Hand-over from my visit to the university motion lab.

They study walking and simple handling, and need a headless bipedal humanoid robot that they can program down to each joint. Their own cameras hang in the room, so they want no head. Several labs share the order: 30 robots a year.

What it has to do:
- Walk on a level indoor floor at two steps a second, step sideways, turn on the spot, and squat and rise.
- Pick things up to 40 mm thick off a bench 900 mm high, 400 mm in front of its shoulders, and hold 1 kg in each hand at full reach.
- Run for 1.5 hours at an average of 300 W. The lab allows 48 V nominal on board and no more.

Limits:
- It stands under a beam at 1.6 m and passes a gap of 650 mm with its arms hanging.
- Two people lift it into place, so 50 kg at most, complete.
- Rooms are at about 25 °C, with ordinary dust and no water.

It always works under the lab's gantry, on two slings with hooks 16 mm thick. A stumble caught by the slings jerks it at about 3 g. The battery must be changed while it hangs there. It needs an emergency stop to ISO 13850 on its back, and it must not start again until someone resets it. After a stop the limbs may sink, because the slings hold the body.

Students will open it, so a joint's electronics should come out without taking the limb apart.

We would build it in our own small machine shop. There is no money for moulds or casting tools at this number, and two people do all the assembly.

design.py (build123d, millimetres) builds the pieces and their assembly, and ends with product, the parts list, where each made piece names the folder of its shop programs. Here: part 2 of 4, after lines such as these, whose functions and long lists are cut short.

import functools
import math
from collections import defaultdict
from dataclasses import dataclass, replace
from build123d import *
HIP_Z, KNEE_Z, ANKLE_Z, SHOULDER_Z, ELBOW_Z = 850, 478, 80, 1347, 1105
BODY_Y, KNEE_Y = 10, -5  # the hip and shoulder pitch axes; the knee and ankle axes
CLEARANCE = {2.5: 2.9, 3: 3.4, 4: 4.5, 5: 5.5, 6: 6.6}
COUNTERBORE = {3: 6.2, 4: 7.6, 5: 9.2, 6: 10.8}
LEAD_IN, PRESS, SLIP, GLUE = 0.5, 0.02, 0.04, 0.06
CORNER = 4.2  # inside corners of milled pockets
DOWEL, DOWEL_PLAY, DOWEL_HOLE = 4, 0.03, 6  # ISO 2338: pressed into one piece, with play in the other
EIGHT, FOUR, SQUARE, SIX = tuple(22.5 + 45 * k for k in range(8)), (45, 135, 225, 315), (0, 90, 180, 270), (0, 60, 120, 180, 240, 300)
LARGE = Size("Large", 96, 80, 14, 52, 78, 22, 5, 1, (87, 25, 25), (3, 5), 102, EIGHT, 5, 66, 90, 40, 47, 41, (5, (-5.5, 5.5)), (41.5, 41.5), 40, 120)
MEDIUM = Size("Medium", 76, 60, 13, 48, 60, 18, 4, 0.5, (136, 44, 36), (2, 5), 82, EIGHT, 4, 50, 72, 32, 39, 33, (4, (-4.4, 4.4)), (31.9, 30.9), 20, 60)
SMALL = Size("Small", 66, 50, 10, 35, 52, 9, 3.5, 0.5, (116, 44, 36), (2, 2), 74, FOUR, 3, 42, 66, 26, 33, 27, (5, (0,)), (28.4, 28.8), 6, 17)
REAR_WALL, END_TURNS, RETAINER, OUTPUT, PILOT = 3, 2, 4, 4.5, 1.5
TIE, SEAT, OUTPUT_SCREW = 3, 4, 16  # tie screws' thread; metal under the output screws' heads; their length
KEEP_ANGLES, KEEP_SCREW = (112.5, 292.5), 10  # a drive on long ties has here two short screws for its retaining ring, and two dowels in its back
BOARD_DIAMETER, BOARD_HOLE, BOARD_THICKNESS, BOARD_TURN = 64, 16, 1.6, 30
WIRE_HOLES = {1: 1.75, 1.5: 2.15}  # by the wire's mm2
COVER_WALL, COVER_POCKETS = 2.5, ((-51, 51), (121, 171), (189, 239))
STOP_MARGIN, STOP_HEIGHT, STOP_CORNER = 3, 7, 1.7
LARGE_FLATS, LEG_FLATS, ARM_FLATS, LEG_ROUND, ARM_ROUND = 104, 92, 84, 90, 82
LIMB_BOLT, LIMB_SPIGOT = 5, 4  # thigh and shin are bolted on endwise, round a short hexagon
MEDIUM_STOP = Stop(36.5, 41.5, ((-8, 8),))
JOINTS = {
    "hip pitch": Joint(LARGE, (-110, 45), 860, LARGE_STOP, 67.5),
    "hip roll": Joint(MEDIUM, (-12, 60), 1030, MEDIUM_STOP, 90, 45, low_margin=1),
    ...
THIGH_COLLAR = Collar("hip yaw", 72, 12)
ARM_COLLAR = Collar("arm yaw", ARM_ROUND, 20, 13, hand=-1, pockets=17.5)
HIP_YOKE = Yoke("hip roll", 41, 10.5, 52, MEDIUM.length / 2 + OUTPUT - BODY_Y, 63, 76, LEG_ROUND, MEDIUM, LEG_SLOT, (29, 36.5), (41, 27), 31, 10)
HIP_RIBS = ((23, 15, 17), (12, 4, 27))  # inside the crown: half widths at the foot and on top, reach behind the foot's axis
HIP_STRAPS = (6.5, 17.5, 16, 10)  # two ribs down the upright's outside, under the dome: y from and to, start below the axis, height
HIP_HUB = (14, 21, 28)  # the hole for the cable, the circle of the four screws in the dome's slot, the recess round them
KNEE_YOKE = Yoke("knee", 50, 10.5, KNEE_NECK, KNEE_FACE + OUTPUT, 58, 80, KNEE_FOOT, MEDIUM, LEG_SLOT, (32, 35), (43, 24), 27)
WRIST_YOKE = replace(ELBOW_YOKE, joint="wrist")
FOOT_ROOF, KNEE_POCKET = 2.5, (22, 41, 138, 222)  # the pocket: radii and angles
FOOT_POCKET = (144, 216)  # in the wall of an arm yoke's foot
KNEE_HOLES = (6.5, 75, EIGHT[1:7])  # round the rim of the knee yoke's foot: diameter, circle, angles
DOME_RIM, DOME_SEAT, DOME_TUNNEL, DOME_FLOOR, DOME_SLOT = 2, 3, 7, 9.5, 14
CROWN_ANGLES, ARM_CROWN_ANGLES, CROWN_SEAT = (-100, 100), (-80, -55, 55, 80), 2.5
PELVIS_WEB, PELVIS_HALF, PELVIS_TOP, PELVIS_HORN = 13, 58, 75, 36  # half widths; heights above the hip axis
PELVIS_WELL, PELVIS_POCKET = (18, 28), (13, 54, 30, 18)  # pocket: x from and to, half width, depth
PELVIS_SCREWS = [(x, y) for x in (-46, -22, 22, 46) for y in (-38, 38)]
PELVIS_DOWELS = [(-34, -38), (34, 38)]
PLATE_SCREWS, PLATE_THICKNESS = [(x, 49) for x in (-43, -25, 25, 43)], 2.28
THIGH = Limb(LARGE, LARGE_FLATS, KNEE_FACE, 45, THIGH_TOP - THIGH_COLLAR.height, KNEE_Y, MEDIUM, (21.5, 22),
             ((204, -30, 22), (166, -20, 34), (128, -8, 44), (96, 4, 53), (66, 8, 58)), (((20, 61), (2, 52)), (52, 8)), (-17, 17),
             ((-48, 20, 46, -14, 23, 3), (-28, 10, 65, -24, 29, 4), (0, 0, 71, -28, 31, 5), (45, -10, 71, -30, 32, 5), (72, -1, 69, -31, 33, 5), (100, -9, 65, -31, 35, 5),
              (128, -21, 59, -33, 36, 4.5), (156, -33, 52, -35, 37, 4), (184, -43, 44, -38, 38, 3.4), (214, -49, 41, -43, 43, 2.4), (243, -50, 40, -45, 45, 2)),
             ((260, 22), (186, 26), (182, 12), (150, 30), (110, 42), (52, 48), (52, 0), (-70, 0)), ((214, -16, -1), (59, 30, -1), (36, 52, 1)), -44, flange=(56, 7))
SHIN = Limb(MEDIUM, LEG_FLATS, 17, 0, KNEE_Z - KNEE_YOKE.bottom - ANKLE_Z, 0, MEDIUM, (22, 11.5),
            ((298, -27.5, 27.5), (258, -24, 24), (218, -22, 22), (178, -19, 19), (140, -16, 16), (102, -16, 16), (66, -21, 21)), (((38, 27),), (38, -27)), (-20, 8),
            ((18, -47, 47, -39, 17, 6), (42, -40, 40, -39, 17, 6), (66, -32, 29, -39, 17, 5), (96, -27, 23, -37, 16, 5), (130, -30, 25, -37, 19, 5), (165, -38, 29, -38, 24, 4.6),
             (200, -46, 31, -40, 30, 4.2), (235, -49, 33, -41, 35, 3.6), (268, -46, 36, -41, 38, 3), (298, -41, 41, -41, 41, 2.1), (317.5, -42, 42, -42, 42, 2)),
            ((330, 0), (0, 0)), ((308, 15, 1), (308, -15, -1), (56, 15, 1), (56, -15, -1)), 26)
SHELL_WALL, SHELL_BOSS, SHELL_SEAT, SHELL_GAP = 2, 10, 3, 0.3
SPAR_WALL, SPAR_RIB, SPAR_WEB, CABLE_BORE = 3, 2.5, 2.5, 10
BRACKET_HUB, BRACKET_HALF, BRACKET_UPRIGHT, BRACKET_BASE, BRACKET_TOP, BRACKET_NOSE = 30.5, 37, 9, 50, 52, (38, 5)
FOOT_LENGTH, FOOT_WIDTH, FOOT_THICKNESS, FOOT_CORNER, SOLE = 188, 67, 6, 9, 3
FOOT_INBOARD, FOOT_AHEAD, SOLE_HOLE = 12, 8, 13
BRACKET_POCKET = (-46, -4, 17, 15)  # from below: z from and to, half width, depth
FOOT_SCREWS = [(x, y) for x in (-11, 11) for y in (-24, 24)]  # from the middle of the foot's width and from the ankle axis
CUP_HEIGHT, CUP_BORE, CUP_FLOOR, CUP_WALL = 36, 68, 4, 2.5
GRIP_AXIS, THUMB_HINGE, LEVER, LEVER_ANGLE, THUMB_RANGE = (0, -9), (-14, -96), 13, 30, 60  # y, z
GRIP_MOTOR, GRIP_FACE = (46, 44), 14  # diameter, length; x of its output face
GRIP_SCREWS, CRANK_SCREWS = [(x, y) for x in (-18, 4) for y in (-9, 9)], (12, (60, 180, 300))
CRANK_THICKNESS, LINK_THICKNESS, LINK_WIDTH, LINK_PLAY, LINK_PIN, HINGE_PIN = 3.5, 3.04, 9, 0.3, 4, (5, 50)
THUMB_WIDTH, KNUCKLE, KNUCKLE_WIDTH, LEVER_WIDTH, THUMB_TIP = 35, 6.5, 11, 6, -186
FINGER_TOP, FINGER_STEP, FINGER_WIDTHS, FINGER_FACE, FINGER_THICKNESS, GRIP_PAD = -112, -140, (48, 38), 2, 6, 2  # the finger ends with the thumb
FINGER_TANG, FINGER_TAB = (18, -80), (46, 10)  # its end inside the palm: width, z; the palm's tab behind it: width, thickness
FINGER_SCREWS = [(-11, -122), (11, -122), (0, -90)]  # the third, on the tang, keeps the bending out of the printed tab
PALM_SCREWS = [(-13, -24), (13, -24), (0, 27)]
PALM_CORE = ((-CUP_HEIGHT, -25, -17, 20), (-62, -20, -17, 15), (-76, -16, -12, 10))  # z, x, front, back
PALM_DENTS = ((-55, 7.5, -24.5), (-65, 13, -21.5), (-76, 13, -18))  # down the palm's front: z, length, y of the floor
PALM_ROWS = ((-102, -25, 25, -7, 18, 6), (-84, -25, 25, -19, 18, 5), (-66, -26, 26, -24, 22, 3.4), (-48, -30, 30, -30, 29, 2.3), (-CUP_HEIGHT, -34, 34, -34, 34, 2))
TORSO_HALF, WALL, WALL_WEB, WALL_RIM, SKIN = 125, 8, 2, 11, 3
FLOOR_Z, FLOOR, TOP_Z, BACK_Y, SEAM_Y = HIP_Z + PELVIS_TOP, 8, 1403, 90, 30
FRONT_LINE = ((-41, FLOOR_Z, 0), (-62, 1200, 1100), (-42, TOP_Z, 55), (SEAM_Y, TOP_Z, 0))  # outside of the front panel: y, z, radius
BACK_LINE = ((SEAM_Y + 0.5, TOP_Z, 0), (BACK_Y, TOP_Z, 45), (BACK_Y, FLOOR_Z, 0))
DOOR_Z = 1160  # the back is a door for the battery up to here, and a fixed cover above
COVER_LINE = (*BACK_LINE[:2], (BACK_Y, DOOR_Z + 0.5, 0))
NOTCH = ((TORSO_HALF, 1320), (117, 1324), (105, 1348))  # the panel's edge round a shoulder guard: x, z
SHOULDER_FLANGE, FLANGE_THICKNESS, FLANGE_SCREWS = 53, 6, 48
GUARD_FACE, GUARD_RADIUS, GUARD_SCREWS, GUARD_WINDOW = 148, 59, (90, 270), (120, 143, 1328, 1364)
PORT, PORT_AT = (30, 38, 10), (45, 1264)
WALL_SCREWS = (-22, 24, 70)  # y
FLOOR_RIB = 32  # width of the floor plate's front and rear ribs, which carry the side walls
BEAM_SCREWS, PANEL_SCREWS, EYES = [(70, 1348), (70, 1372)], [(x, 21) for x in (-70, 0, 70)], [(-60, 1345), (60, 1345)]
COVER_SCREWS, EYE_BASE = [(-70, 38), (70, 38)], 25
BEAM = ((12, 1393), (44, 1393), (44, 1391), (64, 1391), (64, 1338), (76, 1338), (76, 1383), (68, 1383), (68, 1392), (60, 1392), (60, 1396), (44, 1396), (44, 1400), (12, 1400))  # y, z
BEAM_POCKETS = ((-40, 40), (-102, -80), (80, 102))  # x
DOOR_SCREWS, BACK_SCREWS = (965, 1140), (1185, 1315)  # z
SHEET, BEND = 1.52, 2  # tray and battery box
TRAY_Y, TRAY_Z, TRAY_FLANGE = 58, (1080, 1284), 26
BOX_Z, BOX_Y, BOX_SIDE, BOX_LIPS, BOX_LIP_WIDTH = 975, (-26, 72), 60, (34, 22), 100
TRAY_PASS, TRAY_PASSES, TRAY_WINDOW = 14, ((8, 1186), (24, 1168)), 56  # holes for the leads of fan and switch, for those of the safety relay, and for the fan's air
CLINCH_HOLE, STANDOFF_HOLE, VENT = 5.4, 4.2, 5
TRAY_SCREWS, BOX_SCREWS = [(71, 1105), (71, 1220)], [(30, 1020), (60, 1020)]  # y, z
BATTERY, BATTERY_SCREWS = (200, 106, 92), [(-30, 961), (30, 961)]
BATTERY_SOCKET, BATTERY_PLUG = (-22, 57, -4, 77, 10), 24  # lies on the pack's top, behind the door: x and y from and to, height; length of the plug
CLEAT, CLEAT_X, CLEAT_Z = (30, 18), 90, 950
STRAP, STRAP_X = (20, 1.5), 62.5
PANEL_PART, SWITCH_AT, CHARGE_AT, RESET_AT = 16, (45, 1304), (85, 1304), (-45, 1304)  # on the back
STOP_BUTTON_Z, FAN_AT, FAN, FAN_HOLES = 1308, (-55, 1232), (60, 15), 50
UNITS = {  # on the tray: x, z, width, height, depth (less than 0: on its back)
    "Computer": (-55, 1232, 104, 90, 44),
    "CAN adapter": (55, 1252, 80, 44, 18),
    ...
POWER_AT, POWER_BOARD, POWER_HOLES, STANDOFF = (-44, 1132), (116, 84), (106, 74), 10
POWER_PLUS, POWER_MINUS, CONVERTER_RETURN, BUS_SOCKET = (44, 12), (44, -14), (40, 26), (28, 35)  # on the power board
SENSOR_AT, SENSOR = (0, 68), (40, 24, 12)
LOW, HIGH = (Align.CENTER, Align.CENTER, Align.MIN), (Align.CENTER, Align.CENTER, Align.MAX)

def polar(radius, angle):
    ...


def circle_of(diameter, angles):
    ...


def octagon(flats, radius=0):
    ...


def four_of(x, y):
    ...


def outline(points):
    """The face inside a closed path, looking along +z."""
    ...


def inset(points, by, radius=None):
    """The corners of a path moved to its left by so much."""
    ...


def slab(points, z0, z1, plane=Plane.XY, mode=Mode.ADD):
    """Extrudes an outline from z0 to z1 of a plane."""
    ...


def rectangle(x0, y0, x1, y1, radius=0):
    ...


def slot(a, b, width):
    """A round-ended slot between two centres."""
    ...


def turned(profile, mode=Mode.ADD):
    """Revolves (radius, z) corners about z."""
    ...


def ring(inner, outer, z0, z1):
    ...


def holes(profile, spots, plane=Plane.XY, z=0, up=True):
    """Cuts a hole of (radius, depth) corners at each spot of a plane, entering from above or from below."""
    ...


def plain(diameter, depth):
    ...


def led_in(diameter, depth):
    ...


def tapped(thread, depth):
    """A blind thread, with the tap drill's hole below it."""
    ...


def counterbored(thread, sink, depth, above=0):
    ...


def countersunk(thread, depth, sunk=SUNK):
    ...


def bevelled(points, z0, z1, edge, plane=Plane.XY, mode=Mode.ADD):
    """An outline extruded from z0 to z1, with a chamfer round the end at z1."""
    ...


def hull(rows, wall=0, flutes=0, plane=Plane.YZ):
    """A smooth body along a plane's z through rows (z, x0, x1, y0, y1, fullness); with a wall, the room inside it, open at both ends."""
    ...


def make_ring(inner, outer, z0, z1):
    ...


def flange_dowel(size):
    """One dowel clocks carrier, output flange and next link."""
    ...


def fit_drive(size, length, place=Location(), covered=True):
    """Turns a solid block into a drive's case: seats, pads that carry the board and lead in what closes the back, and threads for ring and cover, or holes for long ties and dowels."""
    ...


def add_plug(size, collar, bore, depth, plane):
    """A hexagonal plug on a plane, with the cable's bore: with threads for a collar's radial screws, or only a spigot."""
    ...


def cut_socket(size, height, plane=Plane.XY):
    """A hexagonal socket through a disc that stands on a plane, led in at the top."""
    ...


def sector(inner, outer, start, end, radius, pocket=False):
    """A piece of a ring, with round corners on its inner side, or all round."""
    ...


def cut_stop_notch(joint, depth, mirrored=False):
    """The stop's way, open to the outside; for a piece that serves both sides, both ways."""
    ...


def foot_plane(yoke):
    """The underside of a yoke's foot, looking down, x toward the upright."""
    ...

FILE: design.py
def crown_spots(yoke):
    return circle_of(yoke.foot - 10, CROWN_ANGLES if yoke is HIP_YOKE else ARM_CROWN_ANGLES)


def knee_socket():
    """The top of the knee yoke's foot, looking down, x along the shin's y."""
    return Plane((-KNEE_YOKE.top, 0, -KNEE_YOKE.reach), x_dir=(0, 1, 0), z_dir=(-1, 0, 0))


def make_yoke(yoke):
    joint, foot, height = JOINTS[yoke.joint], foot_plane(yoke), yoke.bottom - yoke.top
    size, carries, half, root = joint.size, yoke.carries, yoke.neck / 2, yoke.top - 8
    touch = math.degrees(math.atan2(half, -root) - math.acos(yoke.disc / math.hypot(half, root)))
    if yoke is KNEE_YOKE:  # the upright keeps its whole section down to the foot's underside
        side = [polar(yoke.disc, touch), (-root, half, CORNER), (-yoke.bottom, half)]
    else:
        side = [polar(yoke.disc, touch), (-root, half, CORNER), (-yoke.top, half, CORNER), (-yoke.top, half + 5), (-yoke.top - 1, half + 5)]
    with BuildPart() as part:
        Cylinder(yoke.disc, yoke.upright, align=LOW)
        slab([*side, *((p[0], -p[1], *p[2:]) for p in side[::-1])], 0, yoke.upright)
        with Locations(foot):
            Cylinder(yoke.foot / 2, height, align=HIGH)
            if yoke is not KNEE_YOKE:
                add(make_ring(yoke.foot, 2 * yoke.foot, -height - 6, 0), mode=Mode.SUBTRACT)
        cut_stop_notch(joint, yoke.upright, mirrored=yoke.joint not in ("elbow", "wrist"))
        holes(counterbored(size.bolt, yoke.upright - SEAT, yoke.upright), circle_of(size.bolt_pcd, SIX), z=yoke.upright)
        holes(plain(DOWEL + DOWEL_PLAY, yoke.upright), [flange_dowel(size)], z=yoke.upright)
        holes(plain(3, yoke.upright), circle_of(2 * yoke.dome_screws, (90, 270)), z=yoke.upright)
        if yoke is HIP_YOKE:  # its upright takes the hip pitch torque flatwise, so it has ribs on both faces and no slot
            (near, far), (y0, y1, start, rise) = yoke.way, HIP_STRAPS
            for base, crest, reach in HIP_RIBS:
                flank = [(-yoke.top - 1, base + 5), (-yoke.top, base + 5), (-yoke.top, base, 10), (yoke.crown - yoke.top, crest)]
                slab([*flank, *((p[0], -p[1], *p[2:]) for p in flank[::-1])], -yoke.reach - reach, 0)
            for hand in (-1, 1):
                near_side, far_side = ([(-yoke.top - 1, y + out), (-yoke.top, y + out), (-yoke.top, y, STOP_CORNER), (-start, y, 5)] for y, out in ((y0, -STOP_CORNER), (y1, STOP_CORNER)))
                slab([(p[0], hand * p[1], *p[2:]) for p in near_side + far_side[::-1]], yoke.upright, yoke.upright + rise)
            holes(led_in(size.pilot, PILOT + 0.2), [(0, 0)], up=False)
            holes(led_in(HIP_HUB[0], yoke.upright), [(0, 0)], z=yoke.upright)
            holes(plain(3, yoke.upright), circle_of(HIP_HUB[1], FOUR), z=yoke.upright)
            slab(rectangle(near, -yoke.slot / 2, far, yoke.slot / 2, 3.3), -height, 0, foot, Mode.SUBTRACT)
            slab(rectangle(near - 4, -yoke.slot / 2, far, yoke.slot / 2, 3.3), 1 - height, FOOT_ROOF - height, foot, Mode.SUBTRACT)
        else:
            start = size.bolt_pcd / 2 + size.bolt + 2 + yoke.slot / 2
            holes(plain(size.pilot, yoke.upright), [(0, 0)], z=yoke.upright)
            slab(slot((-start, 0), (-yoke.top + yoke.slot / 2, 0), yoke.slot), 0, yoke.upright, mode=Mode.SUBTRACT)
            slab(slot(*((x, 0) for x in yoke.way), yoke.slot), -height - yoke.slot, 0 if yoke is KNEE_YOKE else FOOT_ROOF + 2 - height, foot, Mode.SUBTRACT)
        if yoke is KNEE_YOKE:
            diameter, circle, angles = KNEE_HOLES
            blend = 2 * CORNER  # between the round foot and the upright's flanks
            lean = math.degrees(math.asin((half + blend) / (yoke.foot / 2 + blend)))
            (x, y), end = polar(yoke.foot / 2, lean), polar(yoke.foot / 2 + blend, lean)[0]
            for hand in (-1, 1):
                slab([(x, hand * y), ((yoke.foot ** 2 / 4 - half * y) / x, hand * half, blend), (end, hand * half), (x, hand * (half - 2))], -height, 0, foot)
            cut_socket(carries, height, knee_socket())
            extrude(foot * sector(*KNEE_POCKET, CORNER, True), amount=height - 3, dir=-foot.z_dir, mode=Mode.SUBTRACT)
            holes(countersunk(LIMB_BOLT, height), four_of(*SHIN.bolts), knee_socket(), up=False)
            holes(plain(diameter, height - 4), circle_of(circle, angles), foot, -height, up=False)
        else:
            holes(led_in(carries.cavity, height - FOOT_ROOF), [(0, 0)], foot)
            if carries == SMALL:
                extrude(foot * sector(carries.cavity / 2 - 8, yoke.foot / 2 - COVER_WALL, *FOOT_POCKET, CORNER + 1, True), amount=height - FOOT_ROOF, dir=-foot.z_dir, mode=Mode.SUBTRACT)
            holes(tapped(TIE, min(10.5, height - 3.5)), circle_of(carries.tie_pcd, carries.long_ties), foot)
            if yoke is not WRIST_YOKE:
                holes(plain(DOWEL + DOWEL_PLAY, DOWEL_HOLE + 0.5), circle_of(carries.tie_pcd, KEEP_ANGLES), foot)
            if yoke.crown:
                holes(tapped(3, 7.5), crown_spots(yoke), foot, -height, up=False)
    return part.part


def dome_floor(yoke):
    """Height of the slot's floor."""
    return max(DOME_FLOOR, yoke.dome[1] - 10)


def make_dome(yoke):
    """The cap over a yoke's screws and cable, with a skirt down to the foot. It lies on z = 0."""
    (radius, height), end = yoke.dome, yoke.top - SHELL_GAP - 0.2
    nose, (_, straps, start, rise) = max(yoke.foot / 2 - yoke.reach - yoke.upright, DOME_TUNNEL + 2), HIP_STRAPS
    hem = (yoke.neck / 2, straps - 1) if yoke is HIP_YOKE else (yoke.neck / 2 - 4, 8)
    with BuildPart() as dome:
        with BuildSketch(Plane.XZ):
            with BuildLine():
                Polyline((0, height), (0, 0), (radius, 0), (radius, DOME_RIM), (radius - 2, DOME_RIM + 1))
                TangentArc((0, height), (radius - 2, DOME_RIM + 1), tangent=(1, 0))
            make_face()
        revolve(axis=Axis.Z)
        skirt = [[(x, -wide, 0), (x, wide, 0), (x, wide, 2), (x, narrow, high), (x, -narrow, high), (x, -wide, 2)]
                 for x, wide, narrow, high in ((-radius * 0.45, radius * 0.8, radius * 0.4, max(height * 0.7, DOME_TUNNEL + 4)), (-end, *hem, nose))]
        loft([Face(Wire.make_polygon(points)) for points in skirt], ruled=True)
        floor = dome_floor(yoke)
        slab([(9, 0, 6), (0, 13), (-3, DOME_SLOT / 2), (-radius + 6, DOME_SLOT / 2, 6), (-radius + 6, -DOME_SLOT / 2, 6), (-3, -DOME_SLOT / 2), (0, -13)], floor, height + 1, mode=Mode.SUBTRACT)
        slab(rectangle(-end - 1, -yoke.slot / 2 - 0.5, 6, yoke.slot / 2 + 0.5), 0, DOME_TUNNEL, mode=Mode.SUBTRACT)
        holes(counterbored(3, height - DOME_SEAT, height), circle_of(2 * yoke.dome_screws, (90, 270)), z=height)
        if yoke is HIP_YOKE:
            slab(rectangle(-end - 1, -straps - 0.8, SHELL_GAP - start, straps + 0.8), 0, rise + SHELL_GAP, mode=Mode.SUBTRACT)
            holes(plain(HIP_HUB[2], height - floor), [(0, 0)], z=height)
            holes(plain(CLEARANCE[3], floor), circle_of(HIP_HUB[1], FOUR), z=floor)
    return dome.part


def make_crown(yoke):
    """The cone between a cylinder and the drive above it. It lies on z = 0, open toward the upright at +x."""
    r = yoke.foot / 2
    with BuildPart() as crown:
        turned([(r - 12, 0), (r, 0), (r, 1), (r - 8, yoke.crown), (r - 12, yoke.crown)])
        slab(rectangle(yoke.reach - SHELL_GAP, -r, 2 * r, r), 0, yoke.crown, mode=Mode.SUBTRACT)
        slab(rectangle(0, -14, r, 14), 0, yoke.crown, mode=Mode.SUBTRACT)
        holes(counterbored(3, yoke.crown - CROWN_SEAT, yoke.crown), crown_spots(yoke), z=yoke.crown)
    return crown.part


# ================================================================ thigh, shin, upper arm
def spar_outline(limb):
    """The spar and the octagon as one outline."""
    (fronts, back), (x, top_back, top_front), soft = limb.roots, limb.spar[0], CORNER + 2
    first, last = math.degrees(math.atan2(*fronts[-1][::-1])), 360 + math.degrees(math.atan2(*back[::-1]))
    free = [p for p, a in zip(octagon(limb.flats), EIGHT) if first < a < last]
    head = [(limb.top, top_back), (limb.top, top_front)]
    if limb.flange:
        width, thickness = limb.flange
        head = [(limb.top - down, limb.top_y + way * width / 2) for down, way in ((thickness, -1), (0, -1), (0, 1), (thickness, 1))]
    return [*head, *((x, front, 3 * soft) for x, _, front in limb.spar), *((*p, soft) for p in fronts), *free, (*back, soft),
            *((x, rear, 2 * soft) for x, rear, _ in limb.spar[::-1])]


def spar_pockets(limb):
    """Pockets between the spar's walls: the first is a window for the cable, wide ones have a diagonal rib."""
    rim, cells = SPAR_WALL - SPAR_RIB / 2, []
    for k, ((x0, b0, f0), (x1, b1, f1)) in enumerate(zip(limb.spar, limb.spar[1:])):
        a, b, c, d = (x0, b0 + rim), (x0, f0 - rim), (x1, f1 - rim), (x1, b1 + rim)
        cells += [[a, b, c, d]] if k == 0 or f1 - b1 < 42 else [[a, b, c], [a, c, d]] if k % 2 else [[a, b, d], [b, c, d]]
    return [inset(cell, SPAR_RIB / 2, CORNER) for cell in cells]


def limb_place(limb, mirrored=False):
    return Pos(0, 0, limb.face) * Rot(0, 0, -limb.inlet if mirrored else limb.inlet)


def spar_faces(limb, x):
    """The spar's inner and outer face at that height; its head is at least as thick as the plug."""
    inner, outer = limb.sides
    return inner, max(outer, limb.plug.plug / 2 + 0.5) if x > limb.spar[0][0] else outer


def plug_plane(limb, hand=1):
    return Plane((limb.top, hand * limb.top_y, 0), x_dir=(0, 1, 0), z_dir=(1, 0, 0))


def make_frame(limb, mirrored=False):
    (inner, outer), (x, back, front), length = limb.sides, limb.spar[0], limb.size.length
    window, *pockets = spar_pockets(limb)
    middle = (inner + outer) / 2
    with BuildPart() as frame:
        slab(spar_outline(limb), inner, outer)
        slab(octagon(limb.flats), limb.face - length, limb.face)
        if spar_faces(limb, limb.top)[1] > outer:
            slab(rectangle(x + 4, back, limb.top, front), outer, spar_faces(limb, limb.top)[1])
        slab(window, inner, outer, mode=Mode.SUBTRACT)
        for pocket in pockets:
            slab(pocket, inner, middle - SPAR_WEB / 2, mode=Mode.SUBTRACT)
            slab(pocket, middle + SPAR_WEB / 2, outer, mode=Mode.SUBTRACT)
        if limb.flange:
            width, thickness = limb.flange
            slab(rectangle(-width / 2, -width / 2, width / 2, width / 2, 7), -thickness, 0, plug_plane(limb))
            holes(plain(CLEARANCE[LIMB_BOLT], thickness), four_of(*limb.bolts), plug_plane(limb))
        elif limb.bolts:
            holes(tapped(LIMB_BOLT, 10.5), four_of(*limb.bolts), plug_plane(limb))
        add_plug(limb.plug, None if limb.bolts else ARM_COLLAR, CABLE_BORE + 4 * bool(limb.flange), limb.top - x + 4, plug_plane(limb))
        for sx, sy, _ in limb.screws:
            for z, up in zip(spar_faces(limb, sx), (False, True)):
                holes(tapped(3, 9), [(sx, sy)], z=z, up=up)
        if mirrored:
            mirror(about=Plane.XZ, mode=Mode.REPLACE)
        fit_drive(limb.size, length, limb_place(limb, mirrored))
    return frame.part


@functools.cache
def sleeve(limb):
    """A limb's two shells as one, with their bosses."""
    with BuildPart() as room:
        add(hull(limb.rows, SHELL_WALL + limb.flutes))
        for x, y, _ in limb.screws:
            inner, outer = spar_faces(limb, x)
            for z, align in ((inner, HIGH), (outer, LOW)):
                with Locations((x, y, z)):
                    Cylinder(SHELL_BOSS / 2, 50, align=align, mode=Mode.SUBTRACT)
    with BuildPart() as both:
        add(hull(limb.rows, 0, limb.flutes))
        add(room.part, mode=Mode.SUBTRACT)
        slab(octagon(limb.flats + 2 * SHELL_GAP), -60, 60, mode=Mode.SUBTRACT)
        if limb is THIGH:  # room for the stop's lug on the collar
            holes(plain(2 * MEDIUM_STOP.outer + 1.2, THIGH_COLLAR.height), [(0, 0)], plug_plane(limb), THIGH_COLLAR.height)
        for x, y, _ in limb.screws:
            for z, up in zip(spar_faces(limb, x), (False, True)):
                holes(counterbored(3, 0, SHELL_SEAT + 1, 40), [(x, y)], z=z + SHELL_SEAT * (1 if up else -1), up=up)
    return both.part


def make_shell(limb, front, mirrored=False):
    """The front (1) or rear (-1) shell."""
    first, last = limb.seam[0], limb.seam[-1]
    other = [*limb.seam, (last[0], -150 * front), (first[0], -150 * front)]
    with BuildPart() as shell:
        add(sleeve(limb))
        slab(inset(other[::front], -SHELL_GAP / 2, 0), -70, 70, mode=Mode.SUBTRACT)
        slab(rectangle(-100, -100, limb.tip, 100), -70, 70, mode=Mode.SUBTRACT)
        add(shell.solids().sort_by(SortBy.VOLUME)[-1], mode=Mode.REPLACE)
        if mirrored:
            mirror(about=Plane.XZ, mode=Mode.REPLACE)
    return shell.part


# ================================================================ foot
def foot_screws_in_bracket():
    """On a plane under the ankle bracket that looks down."""
    plane = Plane((SOLE + FOOT_THICKNESS - ANKLE_Z, 0, -SHIN.face - OUTPUT - FOOT_INBOARD), x_dir=(0, 0, 1), z_dir=(-1, 0, 0))
    return plane, FOOT_SCREWS


def make_ankle_bracket():
    """Its origin is the middle of the ankle's output flange: x up, z outward."""
    sole, (nose, rise) = SOLE + FOOT_THICKNESS - ANKLE_Z, BRACKET_NOSE
    touch = math.degrees(math.atan2(BRACKET_HALF, sole) - math.acos(BRACKET_HUB / math.hypot(BRACKET_HALF, sole)))
    x, y = polar(BRACKET_HUB, touch)
    shoulder = BRACKET_HALF + (y - BRACKET_HALF) * (-BRACKET_TOP - sole) / (x - sole)
    with BuildPart() as bracket:
        Cylinder(BRACKET_HUB, BRACKET_UPRIGHT, align=LOW)
        slab([(x, y), (sole, BRACKET_HALF), (sole, -BRACKET_HALF), (x, -y)], 0, BRACKET_UPRIGHT)
        slab([(-BRACKET_TOP, shoulder), (sole, BRACKET_HALF), (sole, -BRACKET_HALF), (-BRACKET_TOP, -shoulder)], -BRACKET_BASE, 0)
        turned([(0, BRACKET_UPRIGHT), (nose / 2, BRACKET_UPRIGHT), (nose / 2, BRACKET_UPRIGHT + rise - 3), (nose / 2 - 3, BRACKET_UPRIGHT + rise), (0, BRACKET_UPRIGHT + rise)])
        for side in (-13, 13):
            slab(slot((-40, side), (sole - 10, side), 12), BRACKET_UPRIGHT - 5, BRACKET_UPRIGHT, mode=Mode.SUBTRACT)
        holes(led_in(MEDIUM.pilot, PILOT + 0.2), [(0, 0)], up=False)
        holes(counterbored(MEDIUM.bolt, BRACKET_UPRIGHT - SEAT, BRACKET_UPRIGHT), circle_of(MEDIUM.bolt_pcd, SIX), z=BRACKET_UPRIGHT)
        holes(plain(DOWEL + DOWEL_PLAY, DOWEL_HOLE), [flange_dowel(MEDIUM)], up=False)
        plane, spots = foot_screws_in_bracket()
        holes(plain(5, -BRACKET_TOP - sole), spots, plane)
        z0, z1, half, depth = BRACKET_POCKET
        slab(rectangle(-half, z0, half, z1, CORNER + 2), sole, sole + depth, Plane.YZ, Mode.SUBTRACT)
    return bracket.part


def foot_outline():
    return rectangle(-FOOT_WIDTH / 2, -FOOT_LENGTH / 2 - FOOT_AHEAD, FOOT_WIDTH / 2, FOOT_LENGTH / 2 - FOOT_AHEAD, FOOT_CORNER)


def make_foot():
    with BuildPart() as foot:
        bevelled(foot_outline(), 0, FOOT_THICKNESS, 1.5)
        holes(countersunk(5, FOOT_THICKNESS), FOOT_SCREWS, up=False)
    return foot.part


def make_sole():
    with BuildPart() as sole:
        slab(foot_outline(), 0, SOLE)
        holes(plain(SOLE_HOLE, SOLE), FOOT_SCREWS, z=SOLE)
    return sole.part


# ================================================================ hand
LINK_SLOT = (GRIP_FACE + CRANK_THICKNESS - 0.6, GRIP_FACE + CRANK_THICKNESS + LINK_THICKNESS + 2 * LINK_PLAY)
LINK_LENGTH = math.dist(GRIP_AXIS, THUMB_HINGE)
THUMB_FACE = FINGER_FACE - 2 * GRIP_PAD - 0.1 - THUMB_HINGE[0]
PAD_SIZE, PAD_Z = (30, 32), -168
FINGER_PLANE = Plane((0, 0, 0), x_dir=(1, 0, 0), z_dir=(0, -1, 0))


def cup_profile():
    r, bore = ARM_ROUND / 2, CUP_BORE / 2
    return [(0, -CUP_HEIGHT), (r - 0.3, -CUP_HEIGHT), (r, 0.3 - CUP_HEIGHT), (r, 0), (bore, 0), (bore, CUP_FLOOR - CUP_HEIGHT), (0, CUP_FLOOR - CUP_HEIGHT)]


def make_hand_cup():
    """The arm's last cylinder, which holds the gripper's actuator."""
    with BuildPart() as cup:
        turned(cup_profile())
        for angle in SQUARE:
            extrude(sector(CUP_BORE / 2 - 8, ARM_ROUND / 2 - CUP_WALL, angle - 36, angle + 36, CORNER + 1, True), amount=CUP_HEIGHT - CUP_FLOOR, dir=(0, 0, -1), mode=Mode.SUBTRACT)
        slab(rectangle(LINK_SLOT[0], -9, LINK_SLOT[1], 17, 1.7), -CUP_HEIGHT, CUP_FLOOR - CUP_HEIGHT, mode=Mode.SUBTRACT)
        holes(countersunk(TIE, CUP_HEIGHT, 0), circle_of(SMALL.tie_pcd, SMALL.tie_angles), z=-CUP_HEIGHT, up=False)
        holes(countersunk(3, CUP_FLOOR), GRIP_SCREWS, z=-CUP_HEIGHT, up=False)
        holes(plain(3, CUP_FLOOR), PALM_SCREWS, z=-CUP_HEIGHT, up=False)
    return cup.part


def make_grip_motor():
    """Case of the bought gripper actuator, on the hand's origin."""
    (diameter, length), foot = GRIP_MOTOR, CUP_FLOOR - CUP_HEIGHT
    axis = Plane((GRIP_FACE, *GRIP_AXIS), x_dir=(0, 1, 0), z_dir=(1, 0, 0))
    with BuildPart() as case:
        with Locations(axis.offset(-2)):
            Cylinder(diameter / 2 - 0.2, length - 8, align=HIGH)
            Cylinder(14.5, length - 2, align=HIGH)
        slab(rectangle(GRIP_FACE - length + 6, -13, GRIP_FACE - 2, 13), foot, foot + 8)
        holes(plain(22.1, 8), [(0, 0)], axis)
        holes(plain(3, 7), GRIP_SCREWS, z=foot, up=False)
    return case.part


def make_grip_output():
    with BuildPart() as output:
        Cylinder(11, 7.9, align=HIGH)
        holes(plain(3, 6), circle_of(*CRANK_SCREWS))
    return output.part


def make_crank():
    hub, tip = 11, LINK_WIDTH / 2
    touch = math.degrees(math.acos((hub - tip) / LEVER))
    (x0, y0), (x1, y1) = polar(hub, touch), polar(tip, touch)
    with BuildPart() as crank:
        with BuildSketch():
            Circle(hub)
            with Locations((LEVER, 0)):
                Circle(tip)
            Polygon((x0, y0), (x0, -y0), (LEVER + x1, -y1), (LEVER + x1, y1), align=None)
        extrude(amount=CRANK_THICKNESS)
        holes(countersunk(3, CRANK_THICKNESS, 0), circle_of(*CRANK_SCREWS), z=CRANK_THICKNESS)
        holes(plain(LINK_PIN - PRESS, CRANK_THICKNESS), [(LEVER, 0)], z=CRANK_THICKNESS)
    return crank.part


def make_link():
    with BuildPart() as link:
        slab(slot((0, 0), (LINK_LENGTH, 0), LINK_WIDTH), 0, LINK_THICKNESS)
        holes(plain(LINK_PIN + 0.03, LINK_THICKNESS), [(0, 0), (LINK_LENGTH, 0)], z=LINK_THICKNESS)
    return link.part


def make_thumb():
    """Its origin lies on its hinge: x to the back, y up."""
    k, tip, half = KNUCKLE, THUMB_TIP - THUMB_HINGE[1], THUMB_WIDTH / 2
    body = [(-k, k, k - 0.5), (-10, -34, 120), (-7, tip + 16, 25), (3, tip, 4), (THUMB_FACE, tip), (THUMB_FACE, tip + 38), (k, tip + 50, 10)]
    arm = [Vector(LEVER + LINK_WIDTH / 2, y).rotate(Axis.Z, LEVER_ANGLE) for y in (-LINK_WIDTH / 2, LINK_WIDTH / 2)]
    slope = math.tan(math.radians(LEVER_ANGLE))
    lever = [(k, arm[0].Y - (arm[0].X - k) * slope, 3.5), *((p.X, p.Y, LINK_WIDTH / 2) for p in arm), (arm[1].X - (arm[1].Y - k) / slope, k, 5)]
    with BuildPart() as thumb:
        slab([*body, (k, k, k - 0.5)], -half, half - LEVER_WIDTH)
        slab([*body, *lever], half - LEVER_WIDTH, half)
        slab(rectangle(-k - 3, -KNUCKLE_WIDTH / 2 - 0.3, 3 * k, KNUCKLE_WIDTH / 2 + 0.3, 3.3), -2 * k, 2 * k, Plane.YZ, Mode.SUBTRACT)
        holes(plain(HINGE_PIN[0] - PRESS, THUMB_WIDTH), [(0, 0)], z=half)
        holes(plain(LINK_PIN - PRESS, LEVER_WIDTH), [polar(LEVER, LEVER_ANGLE)], z=half)
        holes(plain(7, 30), [(-25, 0), (-48, 0)], Plane.YZ, 15)
    return thumb.part

def make_palm():
    """Three knuckles carry the thumb; the outer one takes the link's pull where it acts."""
    bottom, back, (y, z) = PALM_ROWS[0][0], FINGER_FACE + FINGER_THICKNESS, THUMB_HINGE
    cheek, half, (tang, tang_top), (tab, thick) = THUMB_WIDTH / 2 + 0.3, HINGE_PIN[1] / 2, FINGER_TANG, FINGER_TAB
    with BuildPart() as palm:
        add(hull(PALM_ROWS, plane=Plane.XY))
        slab(rectangle(-40, bottom - 1, y + KNUCKLE + 1, z + KNUCKLE + 1), -30, 30, Plane.YZ, Mode.SUBTRACT)
        slab([(y - 6, z + 14), (y - 6, z - 6, 6), (y + 6, z - 6, 6), (y + 6, z), (y + 10, z), (y + 10, z + 14)], -KNUCKLE_WIDTH / 2, KNUCKLE_WIDTH / 2, Plane.YZ)
        for side in (-1, 1):
            slab([(y - 6, z + 24), (y - 6, z - 6, 6), (y + 6, z - 6, 6), (y + 6, z + 24)], side * cheek, side * half, Plane.YZ)
        slab([(-tab / 2, tang_top - 4), (-tab / 2, FINGER_TOP - 22, 10), (tab / 2, FINGER_TOP - 22, 10), (tab / 2, tang_top - 4)], -back - thick, -back, FINGER_PLANE)
        slab(rectangle(-tang / 2 - 0.2, FINGER_FACE - 0.2, tang / 2 + 0.2, back), bottom - 1, tang_top + 1, mode=Mode.SUBTRACT)
        slab(rectangle(THUMB_WIDTH / 2 - LEVER_WIDTH - 0.5, -13, cheek, 4.5), bottom - 1, bottom + 24, mode=Mode.SUBTRACT)
        slab([(y + 6, bottom - 1), (4.5, bottom - 1), (17, -CUP_HEIGHT - 10), (17, -CUP_HEIGHT), (y + 6, -CUP_HEIGHT)], LINK_SLOT[0], LINK_SLOT[1], Plane.YZ, Mode.SUBTRACT)
        loft([Plane.XY.offset(z) * outline(rectangle(x0, y0, THUMB_WIDTH / 2 - LEVER_WIDTH - 3.5, y1, 6)) for z, x0, y0, y1 in PALM_CORE], ruled=True, mode=Mode.SUBTRACT)
        holes(plain(HINGE_PIN[0] + 0.25, 2 * half + 2), [THUMB_HINGE], Plane.YZ, half + 1)
        holes(plain(LINK_PIN + 0.6, 12), [tuple(a + b for a, b in zip(THUMB_HINGE, polar(LEVER, LEVER_ANGLE)))], Plane.YZ, LINK_SLOT[1] + 10)
        for spot in PALM_SCREWS:
            slab(slot(spot, [1.5 * v for v in spot], COUNTERBORE[3] + 0.6), bottom, -CUP_HEIGHT - 6, mode=Mode.SUBTRACT)
        for height, length, floor in PALM_DENTS:
            slab(slot((3.5 - length / 2, height), (length / 2 - 3.5, height), 7), -floor, 40, FINGER_PLANE, Mode.SUBTRACT)
        holes(plain(CLEARANCE[3], 6), PALM_SCREWS, z=-CUP_HEIGHT)
        holes(counterbored(4, 0, thick, 2), FINGER_SCREWS, FINGER_PLANE, -back - thick, up=False)
        holes(plain(CLEARANCE[4], 2), FINGER_SCREWS[2:], FINGER_PLANE, 0.2 - FINGER_FACE, up=False)
    return palm.part


def make_finger():
    wide, narrow = (w / 2 for w in FINGER_WIDTHS)
    side = [(FINGER_TANG[0] / 2, FINGER_TANG[1], 3), (FINGER_TANG[0] / 2, FINGER_TOP, 7), (wide, FINGER_TOP, 3), (wide, FINGER_STEP, 15), (narrow, FINGER_STEP - 12, 12), (narrow, THUMB_TIP, 10)]
    with BuildPart() as finger:
        slab([*side, *((-x, z, r) for x, z, r in side[::-1])], -FINGER_FACE - FINGER_THICKNESS, -FINGER_FACE, FINGER_PLANE)
        holes(plain(4, FINGER_THICKNESS), FINGER_SCREWS, FINGER_PLANE, -FINGER_FACE)
    return finger.part


def make_grip_pad():
    with BuildPart() as pad:
        slab(rectangle(-PAD_SIZE[0] / 2, -PAD_SIZE[1] / 2, PAD_SIZE[0] / 2, PAD_SIZE[1] / 2, 4), 0, GRIP_PAD)
    return pad.part


# ================================================================ pelvis: origin on the hip pitch axis
def make_pelvis():
    half, gap, corners, (x0, x1, wide, depth) = LARGE_FLATS / 2, 1, octagon(LARGE_FLATS), PELVIS_POCKET
    saddle = [(y, z, 7) for y, z, _ in octagon(LARGE_FLATS + 2 * gap)]
    with BuildPart() as pelvis:
        slab([(half, PELVIS_TOP), (-half, PELVIS_TOP), *corners[4:]], -PELVIS_WEB, PELVIS_WEB, Plane.YZ)
        for way in (1, -1):
            slab(rectangle(-half, PELVIS_HORN, half, PELVIS_TOP), way * PELVIS_WEB, way * PELVIS_HALF, Plane.YZ)
            slab(saddle, way * PELVIS_WEB, way * PELVIS_HALF, Plane.YZ, Mode.SUBTRACT)
            slab(rectangle(way * x0, -wide, way * x1, wide, 7), PELVIS_TOP - depth, PELVIS_TOP, mode=Mode.SUBTRACT)
            holes(led_in(LARGE.cavity, PELVIS_WEB), [(0, 0)], Plane.YZ, way * PELVIS_WEB, way > 0)
            face = Plane((way * PELVIS_WEB, 0, 0), x_dir=(0, 0, 1), z_dir=(way, 0, 0))
            holes(tapped(TIE, 10.5), circle_of(LARGE.tie_pcd, LARGE.long_ties), face)
            holes(plain(DOWEL + DOWEL_PLAY, DOWEL_HOLE + 0.5), circle_of(LARGE.tie_pcd, KEEP_ANGLES), face)
        slab(rectangle(-PELVIS_WELL[0] / 2, -PELVIS_WELL[1] / 2, PELVIS_WELL[0] / 2, PELVIS_WELL[1] / 2, 5), LARGE.cavity / 2 - 5, PELVIS_TOP, mode=Mode.SUBTRACT)
        holes(tapped(6, 12), PELVIS_SCREWS, z=PELVIS_TOP)
        holes(plain(6 - PRESS, 10), PELVIS_DOWELS, z=PELVIS_TOP)
        holes(tapped(4, 8), PLATE_SCREWS, FINGER_PLANE, half)
    return pelvis.part


def plate_outline():
    side = [(52, PELVIS_TOP - 1, 2), (52, 42, 3), (16, 42, 6), (9, 34, 6)]
    return [*side, *((-x, z, r) for x, z, r in side[::-1])]


def plate_window():
    side = [(34, PELVIS_TOP - 6, 3), (34, 58, 3), (15, 58, 5), (8, 50, 5)]
    return [*side, *((-x, z, r) for x, z, r in side[::-1])]


def make_pelvis_plate():
    """Stiffens the pelvis's two saddles at the front."""
    with BuildPart() as plate:
        slab(plate_outline(), 0, PLATE_THICKNESS)
        slab(plate_window(), 0, PLATE_THICKNESS, mode=Mode.SUBTRACT)
        holes(plain(CLEARANCE[4], PLATE_THICKNESS), PLATE_SCREWS, z=PLATE_THICKNESS)
    return plate.part


# ================================================================ torso: origin under the middle of its floor; heights are counted from the ground
DECK = Plane.XY.offset(-FLOOR_Z)
SIDE = Plane((0, 0, -FLOOR_Z), x_dir=(0, 1, 0), z_dir=(1, 0, 0))
FRONT = Plane((0, 0, -FLOOR_Z), x_dir=(1, 0, 0), z_dir=(0, -1, 0))
INNER = TORSO_HALF - WALL
PROFILE = [FRONT_LINE[0], *BACK_LINE[:0:-1], *FRONT_LINE[2:0:-1]]
SHOULDER = (BODY_Y, SHOULDER_Z)


def front_at(z, depth=0):
    """y of the front panel's straight stretches at that height, so far under its outside."""
    (y0, z0, _), (y1, z1, _) = FRONT_LINE[:2] if z < FRONT_LINE[1][1] else FRONT_LINE[1:3]
    slope = (y1 - y0) / (z1 - z0)
    return y0 + slope * (z - z0) + depth * math.hypot(1, slope)


def band(line, outer, inner):
    """The section of a skin along an open path that runs clockwise, between two depths under it."""
    (a, b), (c, d) = (Vector(*p[:2]) for p in line[:2]), (Vector(*p[:2]) for p in line[-2:])
    longer = [tuple(2 * a - b)[:2], *line, tuple(2 * d - c)[:2]]
    return inset(longer, -outer)[1:-1] + inset(longer, -inner)[-2:0:-1]


def round_about(centre, points):
    return [(centre[0] + p[0], centre[1] + p[1], *p[2:]) for p in points]


def port_screws():
    return round_about(PORT_AT, [(x, z) for x in (-10.5, 10.5) for z in (-14, 14)])


def make_side_wall(mirrored=False):
    base, depth, top = FLOOR_Z + FLOOR, SKIN + WALL_RIM, SHOULDER_Z - GUARD_RADIUS - 2
    edge = [(front_at(base, SKIN), base), (BACK_Y - SKIN, base), *inset(PROFILE, SKIN)[2:]]
    recess = [(front_at(base + WALL_RIM + 5, depth), base + WALL_RIM + 5, 8), (BACK_Y - depth, base + WALL_RIM + 5, 8), (BACK_Y - depth, top, 8), (front_at(top, depth), top, 8), (*inset(PROFILE, depth)[4][:2], 800)]
    rear = Plane((0, BACK_Y - SKIN, -FLOOR_Z), x_dir=(-1, 0, 0), z_dir=(0, 1, 0))
    with BuildPart() as wall:
        slab(edge, INNER, TORSO_HALF, SIDE)
        slab(recess, INNER + WALL_WEB, TORSO_HALF, SIDE, Mode.SUBTRACT)
        slab(round_about(SHOULDER, octagon(ARM_FLATS + 1.2, 5)), INNER, TORSO_HALF, SIDE, Mode.SUBTRACT)
        slab(slot((PORT_AT[0], PORT_AT[1] - 5), (PORT_AT[0], PORT_AT[1] + 5), 13), INNER, TORSO_HALF, SIDE, Mode.SUBTRACT)
        holes(plain(4, WALL), round_about(SHOULDER, circle_of(2 * FLANGE_SCREWS, FOUR)), SIDE, TORSO_HALF)
        holes(countersunk(5, WALL), BEAM_SCREWS, SIDE, TORSO_HALF)
        holes(plain(CLEARANCE[4], WALL_WEB), TRAY_SCREWS + BOX_SCREWS, SIDE, INNER + WALL_WEB)
        holes(countersunk(3, WALL_WEB, 0), port_screws(), SIDE, INNER, up=False)
        holes(tapped(4, 9), [(TORSO_HALF - WALL / 2, y) for y in WALL_SCREWS], DECK, base, up=False)
        holes(tapped(4, 6.5), [(WALL / 2 - TORSO_HALF, z) for z in DOOR_SCREWS + BACK_SCREWS], rear)
        if mirrored:
            mirror(about=Plane.YZ, mode=Mode.REPLACE)
    return wall.part


def make_port():
    """Frames the air inlet under each shoulder."""
    width, height, thickness = PORT
    with BuildPart() as port:
        slab(rectangle(-width / 2, -height / 2, width / 2, height / 2, 2), 0, thickness)
        slab(slot((0, -5), (0, 5), 13), 0, thickness, mode=Mode.SUBTRACT)
        holes(plain(3, thickness), round_about((-PORT_AT[0], -PORT_AT[1]), port_screws()), z=thickness)
    return port.part


def sensor_screws():
    return round_about(SENSOR_AT, [(way * (SENSOR[0] / 2 - 4), 0) for way in (-1, 1)])


def make_floor_plate():
    front, back, on_pelvis = front_at(FLOOR_Z, SKIN) + 0.2, BACK_Y - SKIN, (0, BODY_Y)
    with BuildPart() as floor:
        slab(rectangle(-TORSO_HALF, front, TORSO_HALF, back), 0, FLOOR)
        for way in (-1, 1):
            slab(rectangle(way * (PELVIS_HALF + 2), front + FLOOR_RIB, way * (INNER - 6), back - FLOOR_RIB, 8), 2.5, FLOOR, mode=Mode.SUBTRACT)
            slab(rectangle(way * 14, BODY_Y - 27, way * (PELVIS_HALF - 8), BODY_Y + 27, 8), 2.5, FLOOR, mode=Mode.SUBTRACT)
            holes(plain(CLEARANCE[4], FLOOR), [(way * (TORSO_HALF - WALL / 2), y) for y in WALL_SCREWS], up=False)
        slab(round_about(on_pelvis, rectangle(-PELVIS_WELL[0] / 2, -PELVIS_WELL[1] / 2, PELVIS_WELL[0] / 2, PELVIS_WELL[1] / 2, 5)), 0, FLOOR, mode=Mode.SUBTRACT)
        holes(plain(CLEARANCE[6], FLOOR), round_about(on_pelvis, PELVIS_SCREWS), z=FLOOR)
        first, second = (Vector(*spot) for spot in round_about(on_pelvis, PELVIS_DOWELS))
        holes(plain(6.03, FLOOR), [(first.X, first.Y)], z=FLOOR)
        slab(slot(*(second + (second - first).normalized() * way for way in (-1, 1)), 6.06), 0, FLOOR, mode=Mode.SUBTRACT)
        holes(plain(3, FLOOR), sensor_screws(), z=FLOOR)
    return floor.part


def make_top_beam():
    seat, half, (web, low), (back, high) = BACK_Y - SKIN - 0.5, EYE_BASE / 2 + 0.5, BEAM[4], BEAM[6]
    with BuildPart() as beam:
        slab(BEAM, -INNER, INNER, SIDE)
        for x, z in EYES:
            side = [(half + 6.6, back - 1), (half + 6.6, back), (half, back, 6.5), (half, seat)]
            slab([(x + p[0], *p[1:]) for p in side] + [(x - p[0], *p[1:]) for p in side[::-1]], z - half, z + half, DECK)
        for x0, x1 in BEAM_POCKETS:
            slab(rectangle(x0, low + 3, x1, high - 3, 7), -back, -web - 3, FRONT, Mode.SUBTRACT)
        holes(plain(8, seat - web), EYES, FRONT, -seat, up=False)
        holes(plain(4, TOP_Z - SKIN - BEAM[0][1]), PANEL_SCREWS + COVER_SCREWS, DECK, TOP_Z - SKIN)
        for way in (-1, 1):
            holes(tapped(5, 12), BEAM_SCREWS, SIDE, way * INNER, way > 0)
    return beam.part


def notch(way, gap=0):
    """The front panel's cut-out for a shoulder guard, seen from the front."""
    edge = [(TORSO_HALF + 4, NOTCH[0][1] - 2), *NOTCH[1:], (NOTCH[-1][0], TOP_Z + 10), (TORSO_HALF + 4, TOP_Z + 10)]
    return [(way * p[0], p[1]) for p in inset(edge[::-1], gap)]


def make_front_panel():
    """ABS sheet, cut flat, then heated and draped over a form."""
    with BuildPart() as panel:
        slab(band(FRONT_LINE, 0, SKIN), -TORSO_HALF, TORSO_HALF, SIDE)
        for way in (-1, 1):
            slab(notch(way), -SEAM_Y - 1, 100, FRONT, Mode.SUBTRACT)
        holes(plain(CLEARANCE[4], SKIN), PANEL_SCREWS, DECK, TOP_Z)
    return panel.part


def vents():
    """Slots over the fan, as the centres of their ends."""
    return [((FAN_AT[0] - half, FAN_AT[1] + z), (FAN_AT[0] + half, FAN_AT[1] + z)) for z, half in ((-20, 14), (-10, 23), (0, 25), (10, 23), (20, 14))]


def back_screws(heights=BACK_SCREWS):
    return [(way * (TORSO_HALF - WALL / 2), z) for way in (-1, 1) for z in heights]


def fan_screws():
    return round_about(FAN_AT, [(x * FAN_HOLES / 2, z * FAN_HOLES / 2) for x in (-1, 1) for z in (-1, 1)])


def cover_holes():
    return (CLEARANCE[4], back_screws() + fan_screws()), (22.4, [(0, STOP_BUTTON_Z)]), (PANEL_PART + 0.3, [SWITCH_AT, CHARGE_AT, RESET_AT]), (EYE_BASE + 1, EYES)


def make_rear_cover():
    with BuildPart() as cover:
        slab(band(COVER_LINE, 0, SKIN), -TORSO_HALF, TORSO_HALF, SIDE)
        add([Solid.extrude(FRONT.offset(-BACK_Y) * outline(slot(a, b, VENT)), (0, -SKIN, 0)) for a, b in vents()], mode=Mode.SUBTRACT)
        for diameter, spots in cover_holes():
            holes(plain(diameter, SKIN), spots, FRONT, -BACK_Y, up=False)
        holes(plain(CLEARANCE[4], SKIN), COVER_SCREWS, DECK, TOP_Z)
    return cover.part


def make_battery_door():
    """Carries no leads, and comes off while the robot hangs on its eyes. It lies on z = 0, with y counted from the floor plate's underside."""
    with BuildPart() as door:
        slab(rectangle(-TORSO_HALF, 0, TORSO_HALF, DOOR_Z - FLOOR_Z), 0, SKIN)
        add([Solid.extrude(outline(slot((x - 30, z - FLOOR_Z), (x + 30, z - FLOOR_Z), VENT)), (0, 0, SKIN)) for x in (-45, 45) for z in range(1000, 1051, 10)], mode=Mode.SUBTRACT)
        holes(plain(CLEARANCE[4], SKIN), round_about((0, -FLOOR_Z), back_screws(DOOR_SCREWS)), z=SKIN)
    return door.part


def make_guard(mirrored=False):
    """A hood round the shoulder's drive, open at the back, with a cheek that fills the front panel's corner."""
    def rim(r):
        return outline(round_about(SHOULDER, [(-r, -r, r - 1), (r * 0.42, -r), (r, -r * 0.42), (r, r * 0.42), (r * 0.42, r), (-r, r, r - 1)]))
    start, seat, (x0, x1, z0, z1) = TORSO_HALF + SHELL_GAP, TORSO_HALF + FLANGE_THICKNESS, GUARD_WINDOW
    hole = octagon(ARM_FLATS + 2)
    with BuildPart() as cheek:
        slab(band(FRONT_LINE, -1.5, SKIN - SHELL_GAP), NOTCH[-1][0], start + 2, SIDE)
        slab(notch(1, SHELL_GAP), -SEAM_Y, 100, FRONT, Mode.INTERSECT)
    with BuildPart() as guard:
        loft([SIDE.offset(start) * rim(GUARD_RADIUS), SIDE.offset(GUARD_FACE) * rim(GUARD_RADIUS - 4)], ruled=True)
        add(cheek.part)
        slab(round_about(SHOULDER, slot((0, 0), (100, 0), 2 * SHOULDER_FLANGE + 1)), start, seat, SIDE, Mode.SUBTRACT)
        slab(round_about(SHOULDER, rectangle(-38.5, -38.5, 100, 38.5, 4)), seat, seat + 3, SIDE, Mode.SUBTRACT)
        slab(round_about(SHOULDER, [(100, hole[1][1]), *hole[2:6], (100, hole[6][1])]), start, GUARD_FACE, SIDE, Mode.SUBTRACT)
        slab(rectangle(x0, z0, x1, z1, 3), SHOULDER_FLANGE - BODY_Y - 14, 100, FRONT, Mode.SUBTRACT)
        holes(counterbored(3, 0, 5, 20), round_about(SHOULDER, circle_of(2 * FLANGE_SCREWS, GUARD_SCREWS)), SIDE, seat + 4)
        if mirrored:
            mirror(about=Plane.YZ, mode=Mode.REPLACE)
    return guard.part


def unit_screws(name):
    x, z, width, height, _ = UNITS[name]
    return [(x + way * (width / 2 - 7), z + way * (height / 2 - 7)) for way in (-1, 1)]


def power_screws():
    return round_about(POWER_AT, [(x * POWER_HOLES[0] / 2, z * POWER_HOLES[1] / 2) for x in (-1, 1) for z in (-1, 1)])


def tray_holes():
    return (CLEARANCE[4], [p for name in UNITS for p in unit_screws(name)]), (STANDOFF_HOLE, power_screws()), (TRAY_WINDOW, [FAN_AT]), (TRAY_PASS, TRAY_PASSES)


def make_tray():
    """A channel between the side walls that carries the electronics."""
    web, outer = TRAY_Y - SHEET, BEND + SHEET
    with BuildPart() as tray:
        slab(band([(INNER, TRAY_Y + TRAY_FLANGE, 0), (INNER, web, outer), (-INNER, web, outer), (-INNER, TRAY_Y + TRAY_FLANGE, 0)], 0, SHEET), *TRAY_Z, DECK)
        for diameter, spots in tray_holes():
            holes(plain(diameter, SHEET), spots, FRONT, -web)
        holes(plain(CLINCH_HOLE, 2 * INNER), TRAY_SCREWS, SIDE, INNER)
    return tray.part


def make_battery_box():
    """The battery's shelf, with two tabs for the front panel and a lip for the battery's screws."""
    (front, back), under, outer = BOX_Y, BOX_Z - SHEET, BEND + SHEET
    with BuildPart() as box:
        slab(band([(INNER, BOX_Z + BOX_SIDE, 0), (INNER, under, outer), (-INNER, under, outer), (-INNER, BOX_Z + BOX_SIDE, 0)], 0, SHEET), -back, -front, FRONT)
        for x in (-CLEAT_X, CLEAT_X):
            slab(band([(front - outer, BOX_Z - BOX_LIPS[0], 0), (front - outer, BOX_Z, outer), (front + 1, BOX_Z, 0)], 0, SHEET), x - CLEAT[0] / 2, x + CLEAT[0] / 2, SIDE)
        slab(band([(back - 1, BOX_Z, 0), (back + outer, BOX_Z, outer), (back + outer, BOX_Z - BOX_LIPS[1], 0)], 0, SHEET), -BOX_LIP_WIDTH / 2, BOX_LIP_WIDTH / 2, SIDE)
        holes(plain(CLINCH_HOLE, 2 * INNER), BOX_SCREWS, SIDE, INNER)
        holes(plain(CLINCH_HOLE, SHEET), BATTERY_SCREWS, FRONT, -back - BEND)
        holes(plain(CLEARANCE[3], SHEET), [(-CLEAT_X, CLEAT_Z), (CLEAT_X, CLEAT_Z)], FRONT, outer - front)
    return box.part


def make_cleat():
    """Bonded inside the front panel."""
    face, (low, high) = BOX_Y[0] - BEND - SHEET, (CLEAT_Z - CLEAT[1] / 2, CLEAT_Z + CLEAT[1] / 2)
    with BuildPart() as cleat:
        slab([(front_at(low, SKIN), low), (face, low), (face, high), (front_at(high, SKIN), high)], -CLEAT[0] / 2, CLEAT[0] / 2, SIDE)
        holes(plain(2.3, 9), [(0, CLEAT_Z)], FRONT, -face, up=False)
    return cleat.part


# ================================================================ bought electrics: all
def make_battery():
    (width, depth, height), lip = BATTERY, BOX_Y[1] + BEND + SHEET
    with BuildPart() as battery:
        slab(rectangle(-width / 2, lip + 3 - depth, width / 2, lip + 3, 8), BOX_Z, BOX_Z + height, DECK)
        slab(rectangle(-45, BOX_Z - BOX_LIPS[1], 45, BOX_Z + 1, 3), -lip - 3, -lip, FRONT)
        slab(rectangle(*BATTERY_SOCKET[:4]), BOX_Z + height, BOX_Z + height + BATTERY_SOCKET[4], DECK)
        holes(plain(CLEARANCE[4], 3), BATTERY_SCREWS, FRONT, -lip)
    return battery.part


def make_battery_plug():
    _, y0, x, y1, height = BATTERY_SOCKET
    with BuildPart() as plug:
        slab(rectangle(x, y0, x + BATTERY_PLUG, y1), BOX_Z + BATTERY[2], BOX_Z + BATTERY[2] + height, DECK)
    return plug.part


def make_strap():
    """Drawn tight round the battery and its shelf; its buckle is left off."""
    (width, thickness), back = STRAP, BOX_Y[1] + BEND + SHEET + 3
    low, high = BOX_Z - SHEET, BOX_Z + BATTERY[2]
    with BuildPart() as strap:
        slab(rectangle(back - BATTERY[1] - thickness, low - thickness, back + thickness, high + thickness, thickness), -width / 2, width / 2, SIDE)
        slab(rectangle(back - BATTERY[1], low, back, high), -width / 2, width / 2, SIDE, Mode.SUBTRACT)
    return strap.part


def make_grommet():
    """In the tray's hole; the tray's back is z = 0."""
    r = TRAY_PASS / 2
    with BuildPart() as grommet:
        turned([(r - 2.5, -1.5), (r + 1.2, -1.5), (r + 1.2, 0), (r, 0), (r, SHEET), (r + 1.2, SHEET), (r + 1.2, SHEET + 1.5), (r - 2.5, SHEET + 1.5)])
    return grommet.part


def make_panel_part(socket):
    """A 16 mm push button or charging socket; the panel's outside is z = 0."""
    r = PANEL_PART / 2
    with BuildPart() as part:
        turned([(0, -22), (r - 1, -22), (r - 1, -12), (r, -12), (r, 0), (r + 1.5, 0), (r + 1.5, 1.5), (0, 1.5)])
        holes(plain(12, 10 if socket else 0.5), [(0, 0)], z=1.5)
    return part.part


def make_panel_nut():
    with BuildPart() as nut:
        slab(circle_of(21.9, SIX), -SKIN - 3, -SKIN)
        holes(plain(PANEL_PART, 3), [(0, 0)], z=-SKIN)
    return nut.part


def make_unit(name):
    """A boxed unit on the tray, screwed from the tray's other side."""
    x, z, width, height, depth = UNITS[name]
    back = SHEET * (depth > 0) - TRAY_Y
    with BuildPart() as unit:
        slab(rectangle(x - width / 2, z - height / 2, x + width / 2, z + height / 2, 3), back, back + depth, FRONT)
        if name == "Computer":
            for k in range(-4, 5):
                slab(rectangle(x + 8 * k - 2.5, z - height, x + 8 * k + 2.5, z + height), back, back + 12, FRONT, Mode.SUBTRACT)
        holes(plain(4, 8), unit_screws(name), FRONT, back, up=depth < 0)
    return unit.part


def make_sensor():
    length, width, height = SENSOR
    with BuildPart() as sensor:
        slab(rectangle(-length / 2, -width / 2, length / 2, width / 2, 3), 0, 3)
        slab(rectangle(8 - length / 2, -width / 2, length / 2 - 8, width / 2), 3, height)
        holes(plain(CLEARANCE[3], 3), round_about((-SENSOR_AT[0], -SENSOR_AT[1]), sensor_screws()), z=3)
    return sensor.part


def make_fan():
    """The nuts in its corners are drawn as threads, and its blades are left off."""
    size, thickness = FAN
    with BuildPart() as fan:
        slab(rectangle(-size / 2, -size / 2, size / 2, size / 2, 4), 0, thickness)
        turned(ring(24, size - 3, 0, thickness), Mode.SUBTRACT)
        for angle in (0, 90):
            slab(slot(polar(-27.5, angle), polar(27.5, angle), 4), 0, 2)
        holes(plain(4, thickness), round_about((-FAN_AT[0], -FAN_AT[1]), fan_screws()), z=thickness)
    return fan.part


def make_stop_button():
    """IEC 60947-5-5 mushroom head for a 22 mm hole; the panel's outside is z = 0."""
    with BuildPart() as button:
        turned([(0, -13), (11, -13), (11, 0), (14.5, 0), (14.5, 7), (9, 7), (9, 14), (20, 14), (20, 20), (14, 25), (0, 26)])
    return button.part


def make_contact_block():
    with BuildPart() as block:
        turned([(11, -SKIN), (15, -SKIN), (15, -40), (0, -40), (0, -15), (11, -15)])
    return block.part


def make_eye():
    """A ring that swivels on its M8 bolt and so turns into the rope's pull; drawn as one."""
    with BuildPart() as eye:
        turned([(0, -12), (4, -12), (4, 0), (EYE_BASE / 2, 0), (EYE_BASE / 2, 8), (9, 12), (0, 12)])
        with Locations(Pos(0, 0, 24) * Rot(0, 90, 0)):
            Torus(17, 4.5)
    return eye.part


def make_power_board():
    with BuildPart() as board:
        slab(rectangle(-POWER_BOARD[0] / 2, -POWER_BOARD[1] / 2, POWER_BOARD[0] / 2, POWER_BOARD[1] / 2), 0, BOARD_THICKNESS)
        holes(plain(3.2, BOARD_THICKNESS), round_about((-POWER_AT[0], -POWER_AT[1]), power_screws()), z=BOARD_THICKNESS)
        holes(plain(WIRE_HOLES[1], BOARD_THICKNESS), [CONVERTER_RETURN], z=BOARD_THICKNESS)
    return board.part


# ================================================================ layout: where each copy stands, what joins it, and in which order it goes in
PLACES, BODIES, SCREW_KINDS = defaultdict(list), defaultdict(list), {}
JOINS, AXES, COUPLES, DRIVES, LOOPS, TOOLS, CABLES, GROUPS = [], [], [], [], [], [], [], []
SCREW_NAMES = {"ISO4762": "Cap screw", "ISO7380": "Button screw", "ISO10642": "Countersunk screw", "TAPPING": "Tapping screw"}
CAP, BUTTON, FLAT, TAPPING = SCREW_NAMES
LEG_WIRE, ARM_WIRE, CAN_WIRE, THIN_WIRE = 3.1, 2.2, 2, 1.2  # 4 and 1.5 mm2 PTFE cores, a twisted CAN pair, and a sensor's lead
FLIP = Rot(180, 0, 0)


def point(frame, x=0, y=0, z=0):
    return [round(v, 4) for v in (frame * Pos(x, y, z)).position]


def way(frame, x=0, y=0, z=1):
    return [round(v, 6) for v in (frame * Pos(x, y, z)).position - frame.position]


def put(name, body, place):
    PLACES[name].append(place)
    BODIES[body].append(f"{name}-{len(PLACES[name])}")
    return BODIES[body][-1]


def step(copies, direction=None, travel=80):
    return {"put": [copies] if isinstance(copies, str) else copies, **({"from": direction, "travel": travel} if direction else {})}


def group(name, *steps):
    GROUPS.append({"group": name, "steps": list(steps)})
    return f"@{name}"


def screws(kind, thread, length, body, frame, spots=((0, 0),), z=0, up=True):
    """Screws at spots of a frame, with their heads on its +z side, or on the other."""
    name = f"{SCREW_NAMES[kind]} {thread}x{length}" if kind == TAPPING else f"{SCREW_NAMES[kind]} M{thread}x{length}, locking patch"
    SCREW_KINDS[name] = (kind, thread, length)
    return step([put(name, body, frame * Pos(x, y, z) * Rot(0 if up else 180, 0, 0)) for x, y in spots], way(frame, z=1 if up else -1), length + 10)


def harness(corners, core):
    """Plus, CAN pair and minus side by side along (body, frame, point, sideways axis) corners."""
    sides = [Vector(way(frame, *across)) for _, frame, _, across in corners]
    for k in range(1, len(sides)):
        sides[k] *= -1 if sides[k].dot(sides[k - 1]) < -0.01 else 1
    for offset, d, finish in ((-1, core, "#3a1512 rubber"), (0, CAN_WIRE, "dark grey rubber"), (1, core, "black rubber")):
        apart = offset * (core + CAN_WIRE + 0.1) / 2
        cable([(body, Vector(point(frame, *at)) + side * apart) for (body, frame, at, _), side in zip(corners, sides)], d, finish, 3.1 * core)
